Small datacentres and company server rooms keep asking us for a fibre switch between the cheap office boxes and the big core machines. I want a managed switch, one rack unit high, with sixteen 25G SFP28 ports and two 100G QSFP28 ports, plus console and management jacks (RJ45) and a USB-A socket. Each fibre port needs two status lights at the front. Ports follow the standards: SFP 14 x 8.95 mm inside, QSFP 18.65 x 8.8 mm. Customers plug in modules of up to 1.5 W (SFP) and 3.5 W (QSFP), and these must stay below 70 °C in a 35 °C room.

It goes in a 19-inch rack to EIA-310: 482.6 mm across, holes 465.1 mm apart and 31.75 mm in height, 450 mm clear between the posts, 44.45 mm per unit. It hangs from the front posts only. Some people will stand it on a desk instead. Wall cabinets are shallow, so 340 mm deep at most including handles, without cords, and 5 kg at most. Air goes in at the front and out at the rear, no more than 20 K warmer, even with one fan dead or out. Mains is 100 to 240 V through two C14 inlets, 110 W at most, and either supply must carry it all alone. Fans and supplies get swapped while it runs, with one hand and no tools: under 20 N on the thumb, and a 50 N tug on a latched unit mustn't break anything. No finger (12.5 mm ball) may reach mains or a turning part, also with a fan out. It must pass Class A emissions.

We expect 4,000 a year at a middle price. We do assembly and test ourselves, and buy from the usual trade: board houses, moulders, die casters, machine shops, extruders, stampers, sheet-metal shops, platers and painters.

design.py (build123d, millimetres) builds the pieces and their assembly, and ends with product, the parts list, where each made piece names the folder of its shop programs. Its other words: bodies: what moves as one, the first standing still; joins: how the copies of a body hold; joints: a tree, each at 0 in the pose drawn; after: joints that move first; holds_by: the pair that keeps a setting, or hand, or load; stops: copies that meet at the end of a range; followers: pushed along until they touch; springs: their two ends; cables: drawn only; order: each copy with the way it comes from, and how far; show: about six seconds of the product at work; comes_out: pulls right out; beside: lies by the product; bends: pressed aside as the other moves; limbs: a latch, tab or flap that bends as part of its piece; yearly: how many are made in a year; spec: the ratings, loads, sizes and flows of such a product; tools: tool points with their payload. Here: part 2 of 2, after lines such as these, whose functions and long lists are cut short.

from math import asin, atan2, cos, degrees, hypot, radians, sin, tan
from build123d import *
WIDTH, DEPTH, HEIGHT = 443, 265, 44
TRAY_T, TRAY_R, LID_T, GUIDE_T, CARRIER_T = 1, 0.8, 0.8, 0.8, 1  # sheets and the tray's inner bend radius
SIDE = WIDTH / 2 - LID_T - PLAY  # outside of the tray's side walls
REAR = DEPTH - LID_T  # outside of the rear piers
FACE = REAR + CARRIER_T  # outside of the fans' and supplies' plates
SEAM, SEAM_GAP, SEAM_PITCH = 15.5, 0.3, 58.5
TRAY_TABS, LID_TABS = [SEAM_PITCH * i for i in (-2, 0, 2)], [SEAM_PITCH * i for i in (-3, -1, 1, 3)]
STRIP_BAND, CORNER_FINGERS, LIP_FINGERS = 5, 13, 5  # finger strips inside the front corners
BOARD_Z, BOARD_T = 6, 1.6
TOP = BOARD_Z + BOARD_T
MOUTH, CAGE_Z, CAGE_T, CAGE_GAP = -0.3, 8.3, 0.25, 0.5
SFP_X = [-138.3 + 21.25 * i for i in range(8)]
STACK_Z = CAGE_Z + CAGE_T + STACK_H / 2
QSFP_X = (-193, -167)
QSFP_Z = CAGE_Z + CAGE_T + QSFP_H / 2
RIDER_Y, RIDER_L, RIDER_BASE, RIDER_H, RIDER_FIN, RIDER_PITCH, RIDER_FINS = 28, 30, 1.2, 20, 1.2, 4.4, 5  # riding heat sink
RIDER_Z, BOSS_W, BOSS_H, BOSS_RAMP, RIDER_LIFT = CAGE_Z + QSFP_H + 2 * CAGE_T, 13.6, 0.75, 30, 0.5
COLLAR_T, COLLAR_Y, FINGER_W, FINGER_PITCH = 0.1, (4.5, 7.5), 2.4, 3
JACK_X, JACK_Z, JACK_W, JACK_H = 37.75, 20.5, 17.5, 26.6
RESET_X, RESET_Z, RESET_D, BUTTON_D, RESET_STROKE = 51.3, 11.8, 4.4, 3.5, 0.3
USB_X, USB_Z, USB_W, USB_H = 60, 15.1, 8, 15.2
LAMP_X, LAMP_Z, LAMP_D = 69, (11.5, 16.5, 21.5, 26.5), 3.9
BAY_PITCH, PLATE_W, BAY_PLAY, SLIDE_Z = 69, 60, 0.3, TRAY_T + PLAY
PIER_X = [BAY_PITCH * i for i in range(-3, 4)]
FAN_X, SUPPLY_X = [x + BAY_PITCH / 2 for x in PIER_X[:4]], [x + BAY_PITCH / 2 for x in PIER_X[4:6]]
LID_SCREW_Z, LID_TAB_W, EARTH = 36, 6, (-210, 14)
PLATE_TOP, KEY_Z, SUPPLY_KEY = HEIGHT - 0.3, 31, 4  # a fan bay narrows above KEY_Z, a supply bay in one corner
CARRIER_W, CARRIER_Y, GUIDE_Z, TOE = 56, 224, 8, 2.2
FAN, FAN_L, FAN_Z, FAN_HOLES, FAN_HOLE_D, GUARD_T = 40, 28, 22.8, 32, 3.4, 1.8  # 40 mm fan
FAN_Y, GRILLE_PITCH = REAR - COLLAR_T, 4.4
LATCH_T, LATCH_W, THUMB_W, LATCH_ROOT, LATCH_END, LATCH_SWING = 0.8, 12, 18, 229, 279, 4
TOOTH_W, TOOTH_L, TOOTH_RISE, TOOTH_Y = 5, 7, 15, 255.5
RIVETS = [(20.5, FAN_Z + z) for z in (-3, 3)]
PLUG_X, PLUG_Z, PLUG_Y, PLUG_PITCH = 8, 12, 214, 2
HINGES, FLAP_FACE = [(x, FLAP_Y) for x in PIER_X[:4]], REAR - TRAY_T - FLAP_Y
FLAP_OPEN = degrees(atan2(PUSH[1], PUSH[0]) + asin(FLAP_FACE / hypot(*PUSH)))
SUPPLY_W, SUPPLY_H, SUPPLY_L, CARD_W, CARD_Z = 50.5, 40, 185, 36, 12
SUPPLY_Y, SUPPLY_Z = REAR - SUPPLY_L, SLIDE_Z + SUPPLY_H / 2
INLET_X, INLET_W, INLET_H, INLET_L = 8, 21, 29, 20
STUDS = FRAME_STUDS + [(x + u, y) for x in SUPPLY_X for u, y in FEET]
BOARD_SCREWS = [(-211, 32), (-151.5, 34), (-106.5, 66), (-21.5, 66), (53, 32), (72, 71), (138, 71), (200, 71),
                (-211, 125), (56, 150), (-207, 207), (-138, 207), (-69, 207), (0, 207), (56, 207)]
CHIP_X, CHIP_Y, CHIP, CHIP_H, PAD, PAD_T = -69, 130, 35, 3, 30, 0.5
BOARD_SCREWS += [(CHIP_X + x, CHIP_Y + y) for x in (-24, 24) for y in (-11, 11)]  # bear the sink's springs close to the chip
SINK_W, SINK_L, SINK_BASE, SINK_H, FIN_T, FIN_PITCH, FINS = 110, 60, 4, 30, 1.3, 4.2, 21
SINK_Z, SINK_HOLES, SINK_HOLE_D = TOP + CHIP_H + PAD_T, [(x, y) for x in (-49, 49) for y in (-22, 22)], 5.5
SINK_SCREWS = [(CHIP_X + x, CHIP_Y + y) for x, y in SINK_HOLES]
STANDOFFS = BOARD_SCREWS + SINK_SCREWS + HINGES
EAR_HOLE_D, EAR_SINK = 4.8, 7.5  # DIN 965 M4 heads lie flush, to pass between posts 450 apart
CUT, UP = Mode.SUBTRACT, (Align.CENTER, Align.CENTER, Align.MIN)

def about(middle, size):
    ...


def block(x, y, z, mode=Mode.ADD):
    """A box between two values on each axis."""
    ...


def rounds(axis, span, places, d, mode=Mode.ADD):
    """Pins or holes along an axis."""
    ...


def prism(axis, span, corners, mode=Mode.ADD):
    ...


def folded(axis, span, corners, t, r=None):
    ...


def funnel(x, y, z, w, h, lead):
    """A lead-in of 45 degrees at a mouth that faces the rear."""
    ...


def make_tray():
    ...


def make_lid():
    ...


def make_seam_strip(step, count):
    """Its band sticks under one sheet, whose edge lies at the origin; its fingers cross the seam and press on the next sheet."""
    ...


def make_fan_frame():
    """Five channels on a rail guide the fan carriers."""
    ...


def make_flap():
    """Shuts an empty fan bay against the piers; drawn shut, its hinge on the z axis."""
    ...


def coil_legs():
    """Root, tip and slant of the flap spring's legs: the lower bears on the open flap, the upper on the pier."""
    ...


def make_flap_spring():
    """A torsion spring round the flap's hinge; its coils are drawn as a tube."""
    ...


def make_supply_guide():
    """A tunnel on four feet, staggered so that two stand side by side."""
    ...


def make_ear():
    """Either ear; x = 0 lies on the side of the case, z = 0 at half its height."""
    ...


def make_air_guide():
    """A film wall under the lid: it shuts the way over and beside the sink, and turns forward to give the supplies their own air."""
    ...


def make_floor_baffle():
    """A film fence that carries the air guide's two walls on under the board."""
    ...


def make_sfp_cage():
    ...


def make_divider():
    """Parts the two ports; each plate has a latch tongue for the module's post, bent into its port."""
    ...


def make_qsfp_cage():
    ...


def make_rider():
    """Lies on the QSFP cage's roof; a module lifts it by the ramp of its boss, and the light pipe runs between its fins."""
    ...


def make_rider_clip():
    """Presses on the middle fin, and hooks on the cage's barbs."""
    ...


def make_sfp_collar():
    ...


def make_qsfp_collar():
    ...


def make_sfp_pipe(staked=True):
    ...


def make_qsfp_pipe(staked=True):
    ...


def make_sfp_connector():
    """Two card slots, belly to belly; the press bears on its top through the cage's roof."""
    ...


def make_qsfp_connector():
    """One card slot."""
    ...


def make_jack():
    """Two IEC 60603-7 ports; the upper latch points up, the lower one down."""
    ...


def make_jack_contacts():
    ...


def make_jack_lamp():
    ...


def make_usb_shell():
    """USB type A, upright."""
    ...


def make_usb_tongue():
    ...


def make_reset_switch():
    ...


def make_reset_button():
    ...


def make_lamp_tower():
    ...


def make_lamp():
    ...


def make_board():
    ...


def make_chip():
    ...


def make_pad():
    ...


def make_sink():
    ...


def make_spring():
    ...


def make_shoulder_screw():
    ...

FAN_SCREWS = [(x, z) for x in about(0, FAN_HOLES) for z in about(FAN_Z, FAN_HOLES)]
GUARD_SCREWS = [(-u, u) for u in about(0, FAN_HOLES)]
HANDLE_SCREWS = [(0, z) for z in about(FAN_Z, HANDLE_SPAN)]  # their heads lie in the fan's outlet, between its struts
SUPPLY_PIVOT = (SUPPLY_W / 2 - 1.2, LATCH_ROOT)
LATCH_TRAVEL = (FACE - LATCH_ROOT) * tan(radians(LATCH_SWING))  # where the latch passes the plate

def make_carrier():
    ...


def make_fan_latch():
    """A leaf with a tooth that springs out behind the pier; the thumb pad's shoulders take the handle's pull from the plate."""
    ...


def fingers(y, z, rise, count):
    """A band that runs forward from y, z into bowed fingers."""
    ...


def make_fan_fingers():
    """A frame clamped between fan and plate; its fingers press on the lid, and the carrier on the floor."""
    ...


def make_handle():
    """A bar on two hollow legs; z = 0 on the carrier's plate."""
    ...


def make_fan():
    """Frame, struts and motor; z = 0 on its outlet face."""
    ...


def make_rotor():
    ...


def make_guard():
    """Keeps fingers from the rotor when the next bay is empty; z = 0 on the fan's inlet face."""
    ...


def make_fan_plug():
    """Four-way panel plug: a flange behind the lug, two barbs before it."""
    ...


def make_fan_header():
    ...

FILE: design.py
def make_supply():
    """Case with flange, key rebate, card edge, vents at both ends, handle and cord bail."""
    half, face = SUPPLY_W / 2, FACE
    with BuildPart() as bail:
        folded("x", about(0, 1.5), [(0, -17), (34, -17), (34, 17), (0, 17)], 1.5, 4)
    with BuildPart() as supply:
        block((-half, half), (SUPPLY_Y, REAR), about(SUPPLY_Z, SUPPLY_H))
        chamfer(supply.edges().group_by(Axis.Y)[0], 1)
        block((-half, SUPPLY_KEY - half), (SUPPLY_Y, REAR), (SLIDE_Z + SUPPLY_H - SUPPLY_KEY - BAY_PLAY, HEIGHT), CUT)
        block(about(0, PLATE_W), (REAR, face), (SLIDE_Z, PLATE_TOP))
        block((half - LATCH_T - LATCH_TRAVEL, PLATE_W), (LATCH_ROOT - 2, face), about(SUPPLY_Z, LATCH_W + 0.8), CUT)
        rounds("z", about(SUPPLY_Z, LATCH_W + 6), [SUPPLY_PIVOT], 1.5, CUT)
        prism("x", about(0, CARD_W), [(SUPPLY_Y + 2, CARD_Z - 0.8), (SUPPLY_Y + 2, CARD_Z + 0.8), (SUPPLY_Y - 10, CARD_Z + 0.8),
                                      (SUPPLY_Y - 11, CARD_Z + 0.3), (SUPPLY_Y - 11, CARD_Z - 0.3), (SUPPLY_Y - 10, CARD_Z - 0.8)])
        block(about(INLET_X, INLET_W), (face - INLET_L, face), about(SUPPLY_Z, INLET_H), CUT)
        rounds("y", (face - 2, face), [(x, SUPPLY_Z + z - 12.5) for x in range(-22, -6, 5) for z in range(0, 26, 5)], 4.4, CUT)
        rounds("y", (SUPPLY_Y, SUPPLY_Y + 2), [(x, z) for x in range(-20, 21, 5) for z in range(19, 35, 5)], 4.4, CUT)
        folded("x", about(-14.5, 4), [(face, SUPPLY_Z - 18), (face + 22, SUPPLY_Z - 18), (face + 22, SUPPLY_Z + 18), (face, SUPPLY_Z + 18)], 3)
        with Locations(Pos(INLET_X, face - 0.5, SUPPLY_Z) * Rot(0, 0, 35)):  # the bail swings; it stands clear of the plug's way
            add(bail.part)
    return supply.part


def make_supply_fingers(rise, count):
    """Spring fingers on the supply's case; z = 0 on the case."""
    with BuildPart() as strip:
        fingers(0, 0, rise, count)
    return strip.part


def make_inlet():
    """IEC 60320 C14, on its side; the earth pin is 3 longer."""
    recess = [(-8.15, 12.125), (3.15, 12.125), (8.15, 7.125)]
    with BuildPart() as inlet:
        block(about(0, INLET_W), (-INLET_L, 0), about(0, INLET_H))
        prism("y", (-18, 0), recess + [(u, -v) for u, v in reversed(recess)], CUT)
        for x, z, length in ((-2, -7, 12), (-2, 7, 12), (2, 0, 15)):
            block(about(x, 4), (-18, length - 18), about(z, 2))
    return inlet.part


def make_supply_latch():
    half, tip = SUPPLY_W / 2, TOOTH_Y + TOOTH_L - 0.2
    with BuildPart() as latch:
        folded("z", about(SUPPLY_Z, LATCH_W), [(half, LATCH_ROOT - 0.5), (half, LATCH_END - 3), (half + 2.5, LATCH_END)], LATCH_T)
        rounds("z", about(SUPPLY_Z, LATCH_W + 5.8), [SUPPLY_PIVOT], 1.4)
        prism("z", about(SUPPLY_Z, TOOTH_W), [(half, TOOTH_Y), (half + 1.8, tip), (half, tip)])
    return latch.part


def make_supply_socket():
    mouth = SUPPLY_Y - 1.5
    with BuildPart() as socket:
        block(about(0, CARD_W + 6), (mouth - 14, mouth), (TOP, 2 * CARD_Z - TOP))
        block(about(0, CARD_W + 0.3), (mouth - 10, mouth), about(CARD_Z, 1.8), CUT)
        funnel(0, mouth, CARD_Z, CARD_W + 0.3, 1.8, 1.3)
    return socket.part


# ---------------------------------------------------------------- fasteners

def cross_recess(z, d):
    block(about(0, d), about(0, d / 5), (z - d / 2, z), CUT)
    block(about(0, d / 5), about(0, d), (z - d / 2, z), CUT)


def make_screw(d, length, head_d, head_h):
    with BuildPart() as screw:
        Cylinder(head_d / 2, head_h, align=UP)
        fillet(screw.edges().sort_by(Axis.Z)[-1], head_h / 2)
        rounds("z", (-length, 0), [(0, 0)], d)
        cross_recess(head_h, d)
    return screw.part


def make_ear_screw():
    """DIN 965 M4 x 6, standing on its head."""
    with BuildPart() as screw:
        Cone(EAR_SINK / 2, 2, EAR_SINK / 2 - 2, align=UP)
        Cylinder(2, 6, align=UP)
        cross_recess(2, 4)
    return screw.part


def make_nut(d, flats, h):
    with BuildPart() as nut:
        with BuildSketch():
            RegularPolygon(flats / 2, 6, major_radius=False)
            Circle(d / 2, mode=CUT)
        extrude(amount=h)
    return nut.part


def make_round(d, length, bore=0):
    """A stud, standoff or washer."""
    with BuildPart() as piece:
        Cylinder(d / 2, length, align=UP)
        if bore:
            Cylinder(bore / 2, length, align=UP, mode=CUT)
    return piece.part


def make_rivet(d, grip):
    rim, head = 0.875 * d, 0.6 * d
    with BuildPart() as rivet:
        with BuildSketch(Plane.XZ):
            with BuildLine():
                Polyline((rim, 0), (d / 2, 0), (d / 2, -grip), (rim, -grip))
                TangentArc((0, -grip - head), (rim, -grip), tangent=(1, 0))
                Line((0, -grip - head), (0, head))
                TangentArc((0, head), (rim, 0), tangent=(1, 0))
            make_face()
        revolve(axis=Axis.Z)
    return rivet.part


if __name__ == "__main__":
    REARWARD, FORWARD = Rot(-90, 0, 0), Rot(90, 0, 0)  # where a piece's z points
    lamp, jack_lamp = make_lamp(), make_jack_lamp()
    earth_spring = make_supply_fingers(BAY_PLAY + 0.1, 6)  # meets the galvanised tunnel long before the card meets its socket
    corner_strip, lip_strip = make_seam_strip(TRAY_T, CORNER_FINGERS), make_seam_strip(TRAY_T - LID_T, LIP_FINGERS)
    lip_end = LID_TABS[-1] + (SEAM_PITCH + LIP_FINGERS * FINGER_PITCH) / 2

    def copies(piece, places, turn=Rot()):
        return [Pos(*place) * turn * piece for place in places]

    stacks, singles = [(x, MOUTH, 0) for x in SFP_X], [(x, MOUTH, 0) for x in QSFP_X]
    fans, supplies = [(x, 0, 0) for x in FAN_X], [(x, 0, 0) for x in SUPPLY_X]
    assembly = Compound(children=[
        Pos() * make_tray(),  # Tray-1
        Pos() * make_lid(),  # Lid-1
        *copies(make_screw(3, 4, 5.6, 2.4), [(x, DEPTH, LID_SCREW_Z) for x in PIER_X], REARWARD),  # Lid screw
        *[Pos(s * (SIDE - TRAY_T), SEAM, HEIGHT / 2) * Rot(0, 90 * s, 0) * corner_strip for s in (-1, 1)],  # Corner EMI spring
        *copies(lip_strip, [(s * lip_end, SEAM - SEAM_GAP, HEIGHT - TRAY_T) for s in (-1, 1)], Rot(0, 0, 180)),  # Lip EMI spring
        Pos() * make_air_guide(),  # Air guide-1
        Pos() * make_floor_baffle(),  # Floor baffle-1
        Pos() * make_fan_frame(),  # Fan frame-1
        *copies(make_supply_guide(), supplies),  # Supply guide
        *copies(make_round(3, 6), [(x, y, 0) for x, y in STUDS]),  # Stud
        *copies(make_nut(3, 5.5, 2.4), [(x, y, TRAY_T + GUIDE_T) for x, y in STUDS]),  # Nut
        Pos(EARTH[0], REAR - TRAY_T, EARTH[1]) * REARWARD * make_round(4, 10),  # Earth stud-1
        *copies(make_round(8, 0.8, 4.3), [(EARTH[0], y, EARTH[1]) for y in (REAR, REAR + 0.8)], REARWARD),  # Toothed washer
        Pos(EARTH[0], REAR + 1.6, EARTH[1]) * REARWARD * make_nut(4, 7, 3.2),  # Earth nut-1
        *copies(make_round(4.2, BOARD_Z, 3), [(x, y, 0) for x, y in STANDOFFS]),  # Standoff
        Pos(0, 0, BOARD_Z) * make_board(),  # Main board-1
        *copies(make_screw(3, 6, 5.6, 2.4), [(x, y, TOP) for x, y in BOARD_SCREWS]),  # Board screw
        Pos(CHIP_X, CHIP_Y, TOP) * make_chip(),  # Switch chip-1
        Pos(CHIP_X, CHIP_Y, TOP + CHIP_H) * make_pad(),  # Thermal pad-1
        Pos(CHIP_X, CHIP_Y, SINK_Z) * make_sink(),  # Heat sink-1
        *copies(make_spring(), [(x, y, SINK_Z + SINK_BASE) for x, y in SINK_SCREWS]),  # Sink spring
        *copies(make_shoulder_screw(), [(x, y, TOP) for x, y in SINK_SCREWS] + [(x, y, BOARD_Z) for x, y in HINGES]),  # Shoulder screw
        *copies(make_flap(), [(x, y, 0) for x, y in HINGES], Rot(0, 0, -FLAP_OPEN)),  # Flap
        *copies(make_flap_spring(), [(x, y, 0) for x, y in HINGES]),  # Flap spring
        *copies(make_sfp_cage(), stacks),  # SFP cage
        *copies(make_divider(), [(x, MOUTH, STACK_Z) for x in SFP_X]),  # SFP divider
        *copies(make_sfp_collar(), [(x, MOUTH, STACK_Z) for x in SFP_X]),  # SFP spring collar
        *copies(make_sfp_connector(), stacks),  # SFP connector
        *copies(make_sfp_pipe(), stacks),  # SFP light pipe
        *copies(make_qsfp_cage(), singles),  # QSFP cage
        *copies(make_qsfp_collar(), [(x, MOUTH, QSFP_Z) for x in QSFP_X]),  # QSFP spring collar
        *copies(make_qsfp_connector(), singles),  # QSFP connector
        *copies(make_qsfp_pipe(), singles),  # QSFP light pipe
        *copies(make_rider(), [(x, MOUTH + RIDER_Y, RIDER_Z) for x in QSFP_X]),  # QSFP heat sink
        *copies(make_rider_clip(), [(x, MOUTH + RIDER_Y, 0) for x in QSFP_X]),  # QSFP spring clip
        Pos(JACK_X, 0, JACK_Z) * make_jack(),  # RJ45 jack-1
        *[Pos(JACK_X, 0, JACK_Z) * Rot(0, turn, 0) * make_jack_contacts() for turn in (0, 180)],  # Jack contacts
        Pos(JACK_X - 5.7, 0, JACK_Z - 11) * jack_lamp,  # Link LED-1
        Pos(JACK_X + 5.7, 0, JACK_Z - 11) * jack_lamp,  # Traffic LED-1
        Pos(USB_X, 0, USB_Z) * make_usb_shell(),  # USB socket-1
        Pos(USB_X, 0, USB_Z) * make_usb_tongue(),  # USB tongue-1
        Pos(RESET_X, 0, RESET_Z) * make_reset_switch(),  # Reset switch-1
        Pos(RESET_X, 0, RESET_Z) * make_reset_button(),  # Reset button-1
        Pos(LAMP_X, 0, 0) * make_lamp_tower(),  # Lamp tower-1
        *copies(lamp, [(LAMP_X, 0, z) for z in LAMP_Z[:2]]),  # Power LED
        Pos(LAMP_X, 0, LAMP_Z[2]) * lamp,  # Fault LED-1
        Pos(LAMP_X, 0, LAMP_Z[3]) * lamp,  # User LED-1
        *copies(make_carrier(), fans),  # Fan carrier
        *copies(make_fan_latch(), fans),  # Fan latch
        *copies(make_fan_fingers(), fans),  # Fan EMI spring
        *copies(make_rivet(2, CARRIER_T + LATCH_T), [(x + u, CARRIER_Y, z) for x in FAN_X for u, z in RIVETS], FORWARD),  # Rivet
        *copies(make_handle(), [(x, FACE, FAN_Z) for x in FAN_X], REARWARD),  # Fan handle
        *copies(make_screw(2.9, 9.5, 5.6, 2.4), [(x + u, REAR, z) for x in FAN_X for u, z in HANDLE_SCREWS], FORWARD),  # Handle screw
        *copies(make_fan(), [(x, FAN_Y, FAN_Z) for x in FAN_X], FORWARD),  # Fan
        *copies(make_rotor(), [(x, FAN_Y, FAN_Z) for x in FAN_X], FORWARD),  # Fan rotor
        *copies(make_guard(), [(x, FAN_Y - FAN_L, FAN_Z) for x in FAN_X], FORWARD),  # Fan guard

        *copies(make_screw(4.2, 13, 8, 3.1), [(x + u, FAN_Y - FAN_L - GUARD_T, FAN_Z + v) for x in FAN_X for u, v in GUARD_SCREWS], FORWARD),  # Guard screw
        *copies(make_screw(4.2, 9.5, 8, 3.1), [(x + u, FACE, z) for x in FAN_X for u, z in FAN_SCREWS], REARWARD),  # Fan screw
        *copies(make_fan_plug(), [(x + PLUG_X, 0, PLUG_Z) for x in FAN_X]),  # Fan plug
        *copies(make_fan_header(), [(x + PLUG_X, 0, PLUG_Z) for x in FAN_X]),  # Fan header
        *copies(make_supply(), supplies),  # Supply
        *copies(make_inlet(), [(x + INLET_X, FACE, SUPPLY_Z) for x in SUPPLY_X]),  # Mains inlet
        *copies(make_supply_latch(), supplies),  # Supply latch
        *copies(make_supply_fingers(HEIGHT - LID_T - SLIDE_Z - SUPPLY_H + 0.2, 14), [(x, REAR, SLIDE_Z + SUPPLY_H) for x in SUPPLY_X]),  # Supply EMI spring
        *[Pos(x + s * SUPPLY_W / 2, LATCH_ROOT - 15, SUPPLY_Z) * Rot(0, 90 * s, 0) * earth_spring for x in SUPPLY_X for s in (-1, 1)],  # Supply earth spring
        *copies(make_supply_socket(), supplies),  # Supply socket
        *copies(make_ear(), [(PIER_X[0] + 3, DEPTH + y, 0) for y in (30, 78)], Rot(0, 0, 90) * Rot(0, -90, 0)),  # Rack ear
        *copies(make_ear_screw(), [(PIER_X[0] - 10 * i, DEPTH + y, 0) for i in range(4) for y in (107, 117)]),  # Ear screw
    ])


def each(name, count, first=1):
    return [f"{name}-{i}" for i in range(first, first + count)]


def made(folder, material, finish, **more):
    return {"folder": folder, "material": material, "finish": finish, **more}


def bought(name, material, finish, grams, **more):
    return {"bought": name, "material": material, "finish": finish, "grams": grams, **more}


def put(names, way, travel=60):
    return {"put": [names] if isinstance(names, str) else names, "from": way, "travel": travel}


def fan_module(i):
    return [f"{name}-{i}" for name in ("Fan carrier", "Fan latch", "Fan EMI spring", "Fan handle", "Fan", "Fan guard", "Fan plug")] + \
        each("Rivet", 2, 2 * i - 1) + each("Handle screw", 2, 2 * i - 1) + each("Guard screw", 2, 2 * i - 1) + each("Fan screw", 4, 4 * i - 3)


def supply_unit(i):
    return [f"{name}-{i}" for name in ("Supply", "Mains inlet", "Supply EMI spring")] + each("Supply earth spring", 2, 2 * i - 1)


ABOVE, BELOW, FRONT, BEHIND = [0, 0, 1], [0, 0, -1], [0, -1, 0], [0, 1, 0]
STACKS, SINGLES, FANS, SUPPLIES = range(1, 9), (1, 2), range(1, 5), (1, 2)
WHITE, ZINC, SPRING_STRIP = "#e8e8e8 paint", "galvanised steel DX51D", "stainless spring steel 301"
FAN_UNIT = "fan 40 x 28 12 V 3.6 W 15 CFM 220 Pa with PWM and tachometer"
FAN_LEADS = [("black", -1.8), ("red", -0.6), ("yellow", 0.6), ("blue", 1.8)]  # ground, 12 V, tachometer, speed
SUPPLY_UNIT = "hot-swap power supply 100-240 V to 12 V 150 W, fused, own blower front to rear, with C14 inlet, earthing springs, latch and cord bail"
JACK_UNIT, USB_UNIT = "shielded RJ45 jack 2 x 1 with earthing springs, upper port plain, lower with magnetics and two LEDs", "USB-A socket, upright, with earthing springs"
RESET_UNIT, LAMP_UNIT = "right-angle tactile switch 12 V 50 mA", "four-high indicator with 3 mm LEDs"
SOLDERED = ["Switch chip-1", "RJ45 jack-1", "USB socket-1", "Reset switch-1", "Lamp tower-1",
            *each("QSFP connector", 2), *each("Fan header", 4), *each("Supply socket", 2)]

product = {
    "name": "1U fibre switch, 16 x SFP28 and 2 x QSFP28",
    "yearly": 4000,
    "pieces": {
        # the powder is masked to bare zinc where cages, units, ears, screws, finger strips, dimples and the lid's tabs touch
        "Tray": made("tray", ZINC, WHITE),
        "Lid": made("lid", ZINC, WHITE),
        "Rack ear": made("rack_ear", ZINC, WHITE),
        "Fan frame": made("fan_frame", ZINC, "zinc steel"),
        "Flap": made("flap", ZINC, "zinc steel"),
        "Flap spring": made("flap_spring", SPRING_STRIP, "stainless steel", flexible=True),
        "Supply guide": made("supply_guide", ZINC, "zinc steel"),
        "Air guide": made("air_guide", "PC V0", "black plastic", flexible=True),
        "Floor baffle": made("floor_baffle", "PC V0", "black plastic", flexible=True),
        "Main board": made("main_board", "FR4", "green"),  # low-loss laminate; its fast lanes and memory bus are not laid
        "Thermal pad": made("thermal_pad", "silicone", "grey rubber"),
        "Heat sink": made("heat_sink", "aluminium 6063-T6", "aluminium"),
        "Sink spring": made("sink_spring", "stainless steel 304", "stainless steel"),
        "SFP cage": made("sfp_cage", "stainless steel 304", "stainless steel", flexible=True),
        "SFP divider": made("sfp_divider", "phosphor bronze", "nickel"),
        "SFP spring collar": made("sfp_collar", SPRING_STRIP, "stainless steel", flexible=True),
        "SFP light pipe": made("sfp_pipe", "PC V0", "clear", set=True),
        "QSFP cage": made("qsfp_cage", "stainless steel 304", "stainless steel"),
        "QSFP spring collar": made("qsfp_collar", SPRING_STRIP, "stainless steel", flexible=True),
        "QSFP light pipe": made("qsfp_pipe", "PC V0", "clear", set=True),
        "QSFP heat sink": made("qsfp_sink", "aluminium 6063-T6", "aluminium"),
        "QSFP spring clip": made("qsfp_clip", SPRING_STRIP, "stainless steel", flexible=True),
        "Fan carrier": made("fan_carrier", ZINC, "zinc steel"),
        "Fan latch": made("fan_latch", SPRING_STRIP, "stainless steel", flexible=True),
        "Fan EMI spring": made("fan_fingers", SPRING_STRIP, "stainless steel", flexible=True),
        "Fan handle": made("fan_handle", "PC-ABS V0", "black plastic"),
        "Fan guard": made("fan_guard", "PC-ABS V0", "black plastic"),
        "Switch chip": bought("Ethernet switch chip 600 Gbit/s 30 W, lidded BGA 35 x 35", "copper", "nickel", 14),
        "SFP connector": bought("SFP28 connector 2 x 1, 2 x 20 contacts, press-fit", "LCP V0", "black plastic", 4),
        "QSFP connector": bought("QSFP28 connector, 38 contacts", "LCP V0", "black plastic", 2),
        "RJ45 jack": bought(JACK_UNIT, "brass", "nickel", 14, inside="black plastic"),
        "Jack contacts": bought(JACK_UNIT, "phosphor bronze", "gold", 0.1),
        "Link LED": bought(JACK_UNIT, "epoxy", "#4f8a3c plastic", 0.1),
        "Traffic LED": bought(JACK_UNIT, "epoxy", "#b09a20 plastic", 0.1),
        "USB socket": bought(USB_UNIT, "brass", "nickel", 2),
        "USB tongue": bought(USB_UNIT, "PBT-GF30 V0", "white plastic", 0.3),
        "Reset switch": bought(RESET_UNIT, "PBT-GF30 V0", "black plastic", 0.6),
        "Reset button": bought(RESET_UNIT, "PBT-GF30 V0", "black plastic", 0.1),
        "Lamp tower": bought(LAMP_UNIT, "PA6 V0", "black plastic", 1.5),
        "Power LED": bought(LAMP_UNIT, "epoxy", "#35599c plastic", 0.1),
        "Fault LED": bought(LAMP_UNIT, "epoxy", "#9c2226 plastic", 0.1),
        "User LED": bought(LAMP_UNIT, "epoxy", "#4f8a3c plastic", 0.1),
        "Fan": bought(FAN_UNIT, "PBT-GF30 V0", "black plastic", 32),
        "Fan rotor": bought(FAN_UNIT, "PBT-GF30 V0", "black plastic", 10),
        "Fan plug": bought("blind-mate panel plug, 4 ways at 2 mm, 3 A, snap-in", "PA6 V0", "black plastic", 1),
        "Fan header": bought("blind-mate right-angle header, 4 ways at 2 mm, 3 A", "LCP V0", "black plastic", 1),
        "Supply": bought(SUPPLY_UNIT, "steel", "zinc steel", 300),
        "Mains inlet": bought(SUPPLY_UNIT, "PA6 V0", "black plastic", 8),
        "Supply latch": bought(SUPPLY_UNIT, "stainless steel 304", "stainless steel", 4, flexible=True),
        "Supply EMI spring": bought(SUPPLY_UNIT, SPRING_STRIP, "stainless steel", 0.3, flexible=True),
        "Supply earth spring": bought(SUPPLY_UNIT, SPRING_STRIP, "stainless steel", 0.1, flexible=True),
        "Supply socket": bought("right-angle card-edge power connector, 25 A", "LCP V0", "black plastic", 6),
        "Corner EMI spring": bought("self-adhesive EMI finger strip, 3 pitch, 39 long", SPRING_STRIP, "stainless steel", 0.4, flexible=True),
        "Lip EMI spring": bought("self-adhesive low EMI finger strip, 3 pitch, 15 long", SPRING_STRIP, "stainless steel", 0.1, flexible=True),
        "Shoulder screw": bought("shoulder screw M3, shoulder 5 x 32.5", "steel", "nickel", 6,
                                 threads=[{"male": True, "d": 3, "pitch": 0.5, "from": [0, 0, 0], "to": [0, 0, -6]}]),
        "Toothed washer": bought("toothed washer DIN 6798 A4.3", "spring steel", "zinc steel", 0.2),
        "Ear screw": bought("countersunk screw DIN 965 M4 x 6", "steel", "zinc steel", 0.7),
        "Lid screw": {"bought": "ISO7045 M3x4"},
        "Board screw": {"bought": "ISO7045 M3x6"},
        "Fan screw": {"bought": "TAPPING 4.2x9.5"},
        "Guard screw": {"bought": "TAPPING 4.2x13"},
        "Handle screw": {"bought": "TAPPING 2.9x9.5"},
        "Rivet": {"bought": "RIVET 2x1.8"},
        "Standoff": {"bought": "STANDOFF M3x6"},
        "Stud": {"bought": "STUD M3x6"},
        "Nut": {"bought": "ISO4032 M3"},
        "Earth stud": {"bought": "STUD M4x10"},
        "Earth nut": {"bought": "ISO4032 M4"},
    },
    "bodies": {
        "chassis": ["Tray-1"],
        "button": ["Reset button-1"],
        **{f"fan module {i}": fan_module(i) for i in FANS},
        **{f"rotor {i}": [f"Fan rotor-{i}"] for i in FANS},
        **{f"flap {i}": [f"Flap-{i}"] for i in FANS},
        **{f"rider {i}": [f"QSFP heat sink-{i}"] for i in SINGLES},
        **{f"supply {i}": supply_unit(i) for i in SUPPLIES},
        **{f"supply lever {i}": [f"Supply latch-{i}"] for i in SUPPLIES},
    },
    "joins": [
        # clinched into the sheet, their heads flush
        *[[c, "Tray-1", "press"] for c in each("Standoff", len(STANDOFFS)) + each("Stud", len(STUDS)) + ["Earth stud-1"]],
        *[[c, "Main board-1", "solder"] for c in SOLDERED],
        *[[c, "Main board-1", "press"] for c in each("SFP cage", 8) + each("SFP connector", 8) + each("QSFP cage", 2)],
        *[[c, "Main board-1", "stake"] for c in each("SFP light pipe", 8) + each("QSFP light pipe", 2)],
        *[[f"SFP divider-{i}", f"SFP cage-{i}", "snap"] for i in STACKS],  # the cage is sprung open at its seam, and shuts over the tabs
        *[[f"SFP spring collar-{i}", f"SFP cage-{i}", "weld"] for i in STACKS],
        *[[f"QSFP spring collar-{i}", f"QSFP cage-{i}", "weld"] for i in SINGLES],
        *[[f"QSFP spring clip-{i}", f"QSFP cage-{i}", "snap"] for i in SINGLES],
        *[[f"Fan plug-{i}", f"Fan carrier-{i}", "snap"] for i in FANS],
        *[[rivet, f"Fan latch-{i}", "stake"] for i in FANS for rivet in each("Rivet", 2, 2 * i - 1)],
        ["Thermal pad-1", "Heat sink-1", "glue"],  # it sticks by its own tack
        *[[c, "Tray-1", "glue"] for c in each("Corner EMI spring", 2) + each("Lip EMI spring", 2)],  # by their conductive acrylic tape
        ["Air guide-1", "Lid-1", "glue"],
        ["Floor baffle-1", "Tray-1", "glue"],
    ],
    "limbs": [{"name": f"fan latch {i}", "of": f"Fan latch-{i}", "axis": ABOVE, "range": [0, LATCH_SWING],
               "box": [[CARRIER_W / 2 - 2, LATCH_ROOT, FAN_Z - LATCH_W], [CARRIER_W, LATCH_END + 2, FAN_Z + LATCH_W]],
               "at": [x + (CARRIER_W - LATCH_T) / 2, LATCH_ROOT, FAN_Z]} for i, x in zip(FANS, FAN_X)],
    "joints": [
        {"name": "reset", "type": "slide", "on": "chassis", "moves": "button", "at": [RESET_X, 0, RESET_Z], "axis": BEHIND, "range": [0, RESET_STROKE]},
        *[{"name": f"fan pull {i}", "type": "slide", "on": "chassis", "moves": f"fan module {i}", "at": [x, REAR, FAN_Z], "axis": BEHIND,
           "range": [0, 60], "comes_out": True, "after": {f"fan latch {i}": LATCH_SWING}} for i, x in zip(FANS, FAN_X)],
        *[{"name": f"spin {i}", "type": "hinge", "on": f"fan module {i}", "moves": f"rotor {i}", "at": [x, REAR - FAN_L / 2, FAN_Z], "axis": BEHIND}
          for i, x in zip(FANS, FAN_X)],
        *[{"name": f"shut {i}", "type": "hinge", "on": "chassis", "moves": f"flap {i}", "at": [x, y, FAN_Z], "axis": ABOVE, "range": [0, FLAP_OPEN]}
          for i, (x, y) in zip(FANS, HINGES)],
        *[{"name": f"ride {i}", "type": "slide", "on": "chassis", "moves": f"rider {i}", "at": [x, MOUTH + RIDER_Y, RIDER_Z], "axis": ABOVE,
           "range": [0, RIDER_LIFT], "holds_by": "load"} for i, x in zip(SINGLES, QSFP_X)],
        *[{"name": f"supply pull {i}", "type": "slide", "on": "chassis", "moves": f"supply {i}", "at": [x, REAR, SUPPLY_Z], "axis": BEHIND,
           "range": [0, 200], "comes_out": True, "after": {f"supply latch {i}": LATCH_SWING}} for i, x in zip(SUPPLIES, SUPPLY_X)],
        # the supply's own spring returns its latch
        *[{"name": f"supply latch {i}", "type": "hinge", "on": f"supply {i}", "moves": f"supply lever {i}", "axis": ABOVE,
           "at": [x + SUPPLY_PIVOT[0], LATCH_ROOT, SUPPLY_Z], "range": [0, LATCH_SWING]} for i, x in zip(SUPPLIES, SUPPLY_X)],
    ],
    "stops": [
        {"joint": "reset", "at": RESET_STROKE, "between": ["Reset button-1", "Reset switch-1"]},
        *[{"joint": f"fan pull {i}", "at": 0, "between": [f"Fan carrier-{i}", "Tray-1"]} for i in FANS],
        *[{"joint": f"supply pull {i}", "at": 0, "between": [f"Supply-{i}", "Tray-1"]} for i in SUPPLIES],
        *[{"joint": f"shut {i}", "at": FLAP_OPEN, "between": [f"Flap-{i}", "Tray-1"]} for i in FANS],
        *[{"joint": f"ride {i}", "at": 0, "between": [f"QSFP heat sink-{i}", f"QSFP cage-{i}"]} for i in SINGLES],
    ],
    "followers": [{"joint": f"shut {i}", "between": [f"Flap-{i}", f"Fan carrier-{i}", f"Fan plug-{i}"], "toward": 1} for i in FANS],
    "springs": [{"copy": f"Flap spring-{i}", "from": ["chassis", list(Vector(hinge) + coil_legs()[1][1])],
                 "to": [f"flap {i}", list(Vector(hinge) + coil_legs()[0][1])]} for i, hinge in zip(FANS, HINGES)],
    "bends": [[f"QSFP spring clip-{i}", f"QSFP heat sink-{i}"] for i in SINGLES],
    "cables": [{"d": 1, "finish": f"{colour} plastic", "through": [
        [f"fan module {i}", [x + FAN / 2, REAR - FAN_L + 4, PLUG_Z + 2 + z], [1, 0, 0]],
        [f"fan module {i}", [x + FAN / 2 + 2, CARRIER_Y + 8, PLUG_Z + 2 + z], [-1, -1, 0]],
        [f"fan module {i}", [x + PLUG_X, CARRIER_Y + 4, PLUG_Z + z], FRONT]]} for i, x in zip(FANS, FAN_X) for colour, z in FAN_LEADS],
    "order": [
        {"put": ["Tray-1"]},
        put(each("Standoff", len(STANDOFFS)) + each("Stud", len(STUDS)), BELOW, 10),
        put("Earth stud-1", FRONT, 12),
        *[put(c, BEHIND, 12) for c in ("Toothed washer-1", "Toothed washer-2", "Earth nut-1")],
        put(["Fan frame-1"] + each("Supply guide", 2), ABOVE),
        put(each("Nut", len(STUDS)), ABOVE),
        put("Floor baffle-1", ABOVE),
        put("Corner EMI spring-1", [1, 0, 0], 12),
        put("Corner EMI spring-2", [-1, 0, 0], 12),
        put(each("Lip EMI spring", 2), BELOW, 12),
        *[{"group": f"stack {i}", "steps": [
            {"put": [f"SFP cage-{i}"]}, put(f"SFP divider-{i}", FRONT, 40), put(f"SFP spring collar-{i}", FRONT, 10),
            put(f"SFP connector-{i}", BELOW, 30), put(f"SFP light pipe-{i}", BEHIND)]} for i in STACKS],
        *[{"group": f"single {i}", "steps": [{"put": [f"QSFP cage-{i}"]}, put(f"QSFP spring collar-{i}", FRONT, 10)]} for i in SINGLES],
        {"group": "board", "steps": [
            {"put": ["Main board-1"]},
            put(["Switch chip-1"] + each("QSFP connector", 2) + each("Fan header", 4) + each("Supply socket", 2), ABOVE, 30),
            put(["RJ45 jack-1", "Link LED-1", "Traffic LED-1"] + each("Jack contacts", 2), ABOVE, 30),
            put(["USB socket-1", "USB tongue-1"], ABOVE, 30),
            put(["Reset switch-1", "Reset button-1"], ABOVE, 30),
            put(["Lamp tower-1", "Fault LED-1", "User LED-1"] + each("Power LED", 2), ABOVE, 30),
            *[put(f"@stack {i}", ABOVE, 30) for i in STACKS],
            *[put(f"@single {i}", ABOVE, 30) for i in SINGLES],
            *[put(each(name, 2), ABOVE, 35) for name in ("QSFP heat sink", "QSFP light pipe", "QSFP spring clip")]]},
        {"put": ["@board"], "path": [[0, 3, 0], [0, 0, 6], [0, 26, 0], [0, 0, 50]]},
        put(each("Board screw", len(BOARD_SCREWS)), ABOVE),
        {"group": "sink", "steps": [{"put": ["Heat sink-1"]}, put("Thermal pad-1", BELOW, 10)]},
        put("@sink", ABOVE),
        put(each("Sink spring", 4), ABOVE),
        *[{"group": f"sprung flap {i}", "steps": [{"put": [f"Flap-{i}"]}, put(f"Flap spring-{i}", [-1, 0, 0], 15)]} for i in FANS],
        *[put(f"@sprung flap {i}", ABOVE) for i in FANS],
        put(each("Shoulder screw", len(SINK_SCREWS + HINGES)), ABOVE),
        {"group": "lid", "steps": [{"put": ["Lid-1"]}, put("Air guide-1", BELOW)]},
        {"put": ["@lid"], "path": [[0, 10, 0], [0, 0, 60]]},
        put(each("Lid screw", len(PIER_X)), BEHIND, 10),
        *[{"group": f"guarded fan {i}", "steps": [
            {"put": [f"Fan-{i}", f"Fan rotor-{i}"]}, put(f"Fan guard-{i}", FRONT, 10), put(each("Guard screw", 2, 2 * i - 1), FRONT, 15),
            put(f"Fan EMI spring-{i}", BEHIND, 15)]} for i in FANS],
        *[{"group": f"fan {i}", "steps": [
            {"put": [f"Fan carrier-{i}"]}, put(f"Fan latch-{i}", [1, 0, 0], 20), put(each("Rivet", 2, 2 * i - 1), FRONT, 10),
            put(f"Fan plug-{i}", BEHIND, 14), put(f"Fan handle-{i}", BEHIND, 10), put(each("Handle screw", 2, 2 * i - 1), FRONT, 12),
            {"put": [f"@guarded fan {i}"], "path": [[0, -2.6, 0], [0, 0, 60]]}, put(each("Fan screw", 4, 4 * i - 3), BEHIND, 12)]} for i in FANS],
        *[put(f"@fan {i}", BEHIND) for i in FANS],
        *[put(supply_unit(i) + [f"Supply latch-{i}"], BEHIND, 200) for i in SUPPLIES],
        put(each("Rack ear", 2) + each("Ear screw", 8), ABOVE),
    ],
    "beside": each("Rack ear", 2) + each("Ear screw", 8),
    "show": [
        {"light": True, "move": {f"spin {i}": 720 for i in FANS}, "seconds": 1, "steady": True},
        {"move": {"fan latch 4": LATCH_SWING, "supply latch 2": LATCH_SWING}, "seconds": 0.5},
        {"move": {"fan pull 4": 55, "supply pull 2": 140}, "seconds": 1.7},
        {"move": {"fan pull 4": 0, "supply pull 2": 0}, "seconds": 1.7},
        {"move": {"fan latch 4": 0, "supply latch 2": 0}, "seconds": 0.4},
        {"move": {"reset": RESET_STROKE}, "seconds": 0.4},
        {"move": {"reset": 0}, "seconds": 0.3},
    ],
    "spec": {
        "size": [WIDTH, None, HEIGHT], "grams": 3200, "volts": 230, "watts": 95, "ip": 20,
        "mates": [["SFP cage-1", "SFP cage"], ["QSFP cage-1", "QSFP cage"], ["RJ45 jack-1", "RJ45 jack"], ["Mains inlet-1", "C14"], ["Fan carrier-1", "fan 40 seat"]],
        "swap": {"pull": BEHIND, "grip": "Fan handle-1", "release": "fan latch 1", "tools": False},
        "live": {contacts: 6 for contacts in each("Jack contacts", 2)},
        "air": {"in": FRONT, "watts": 95, "rise": 15},
    },
}
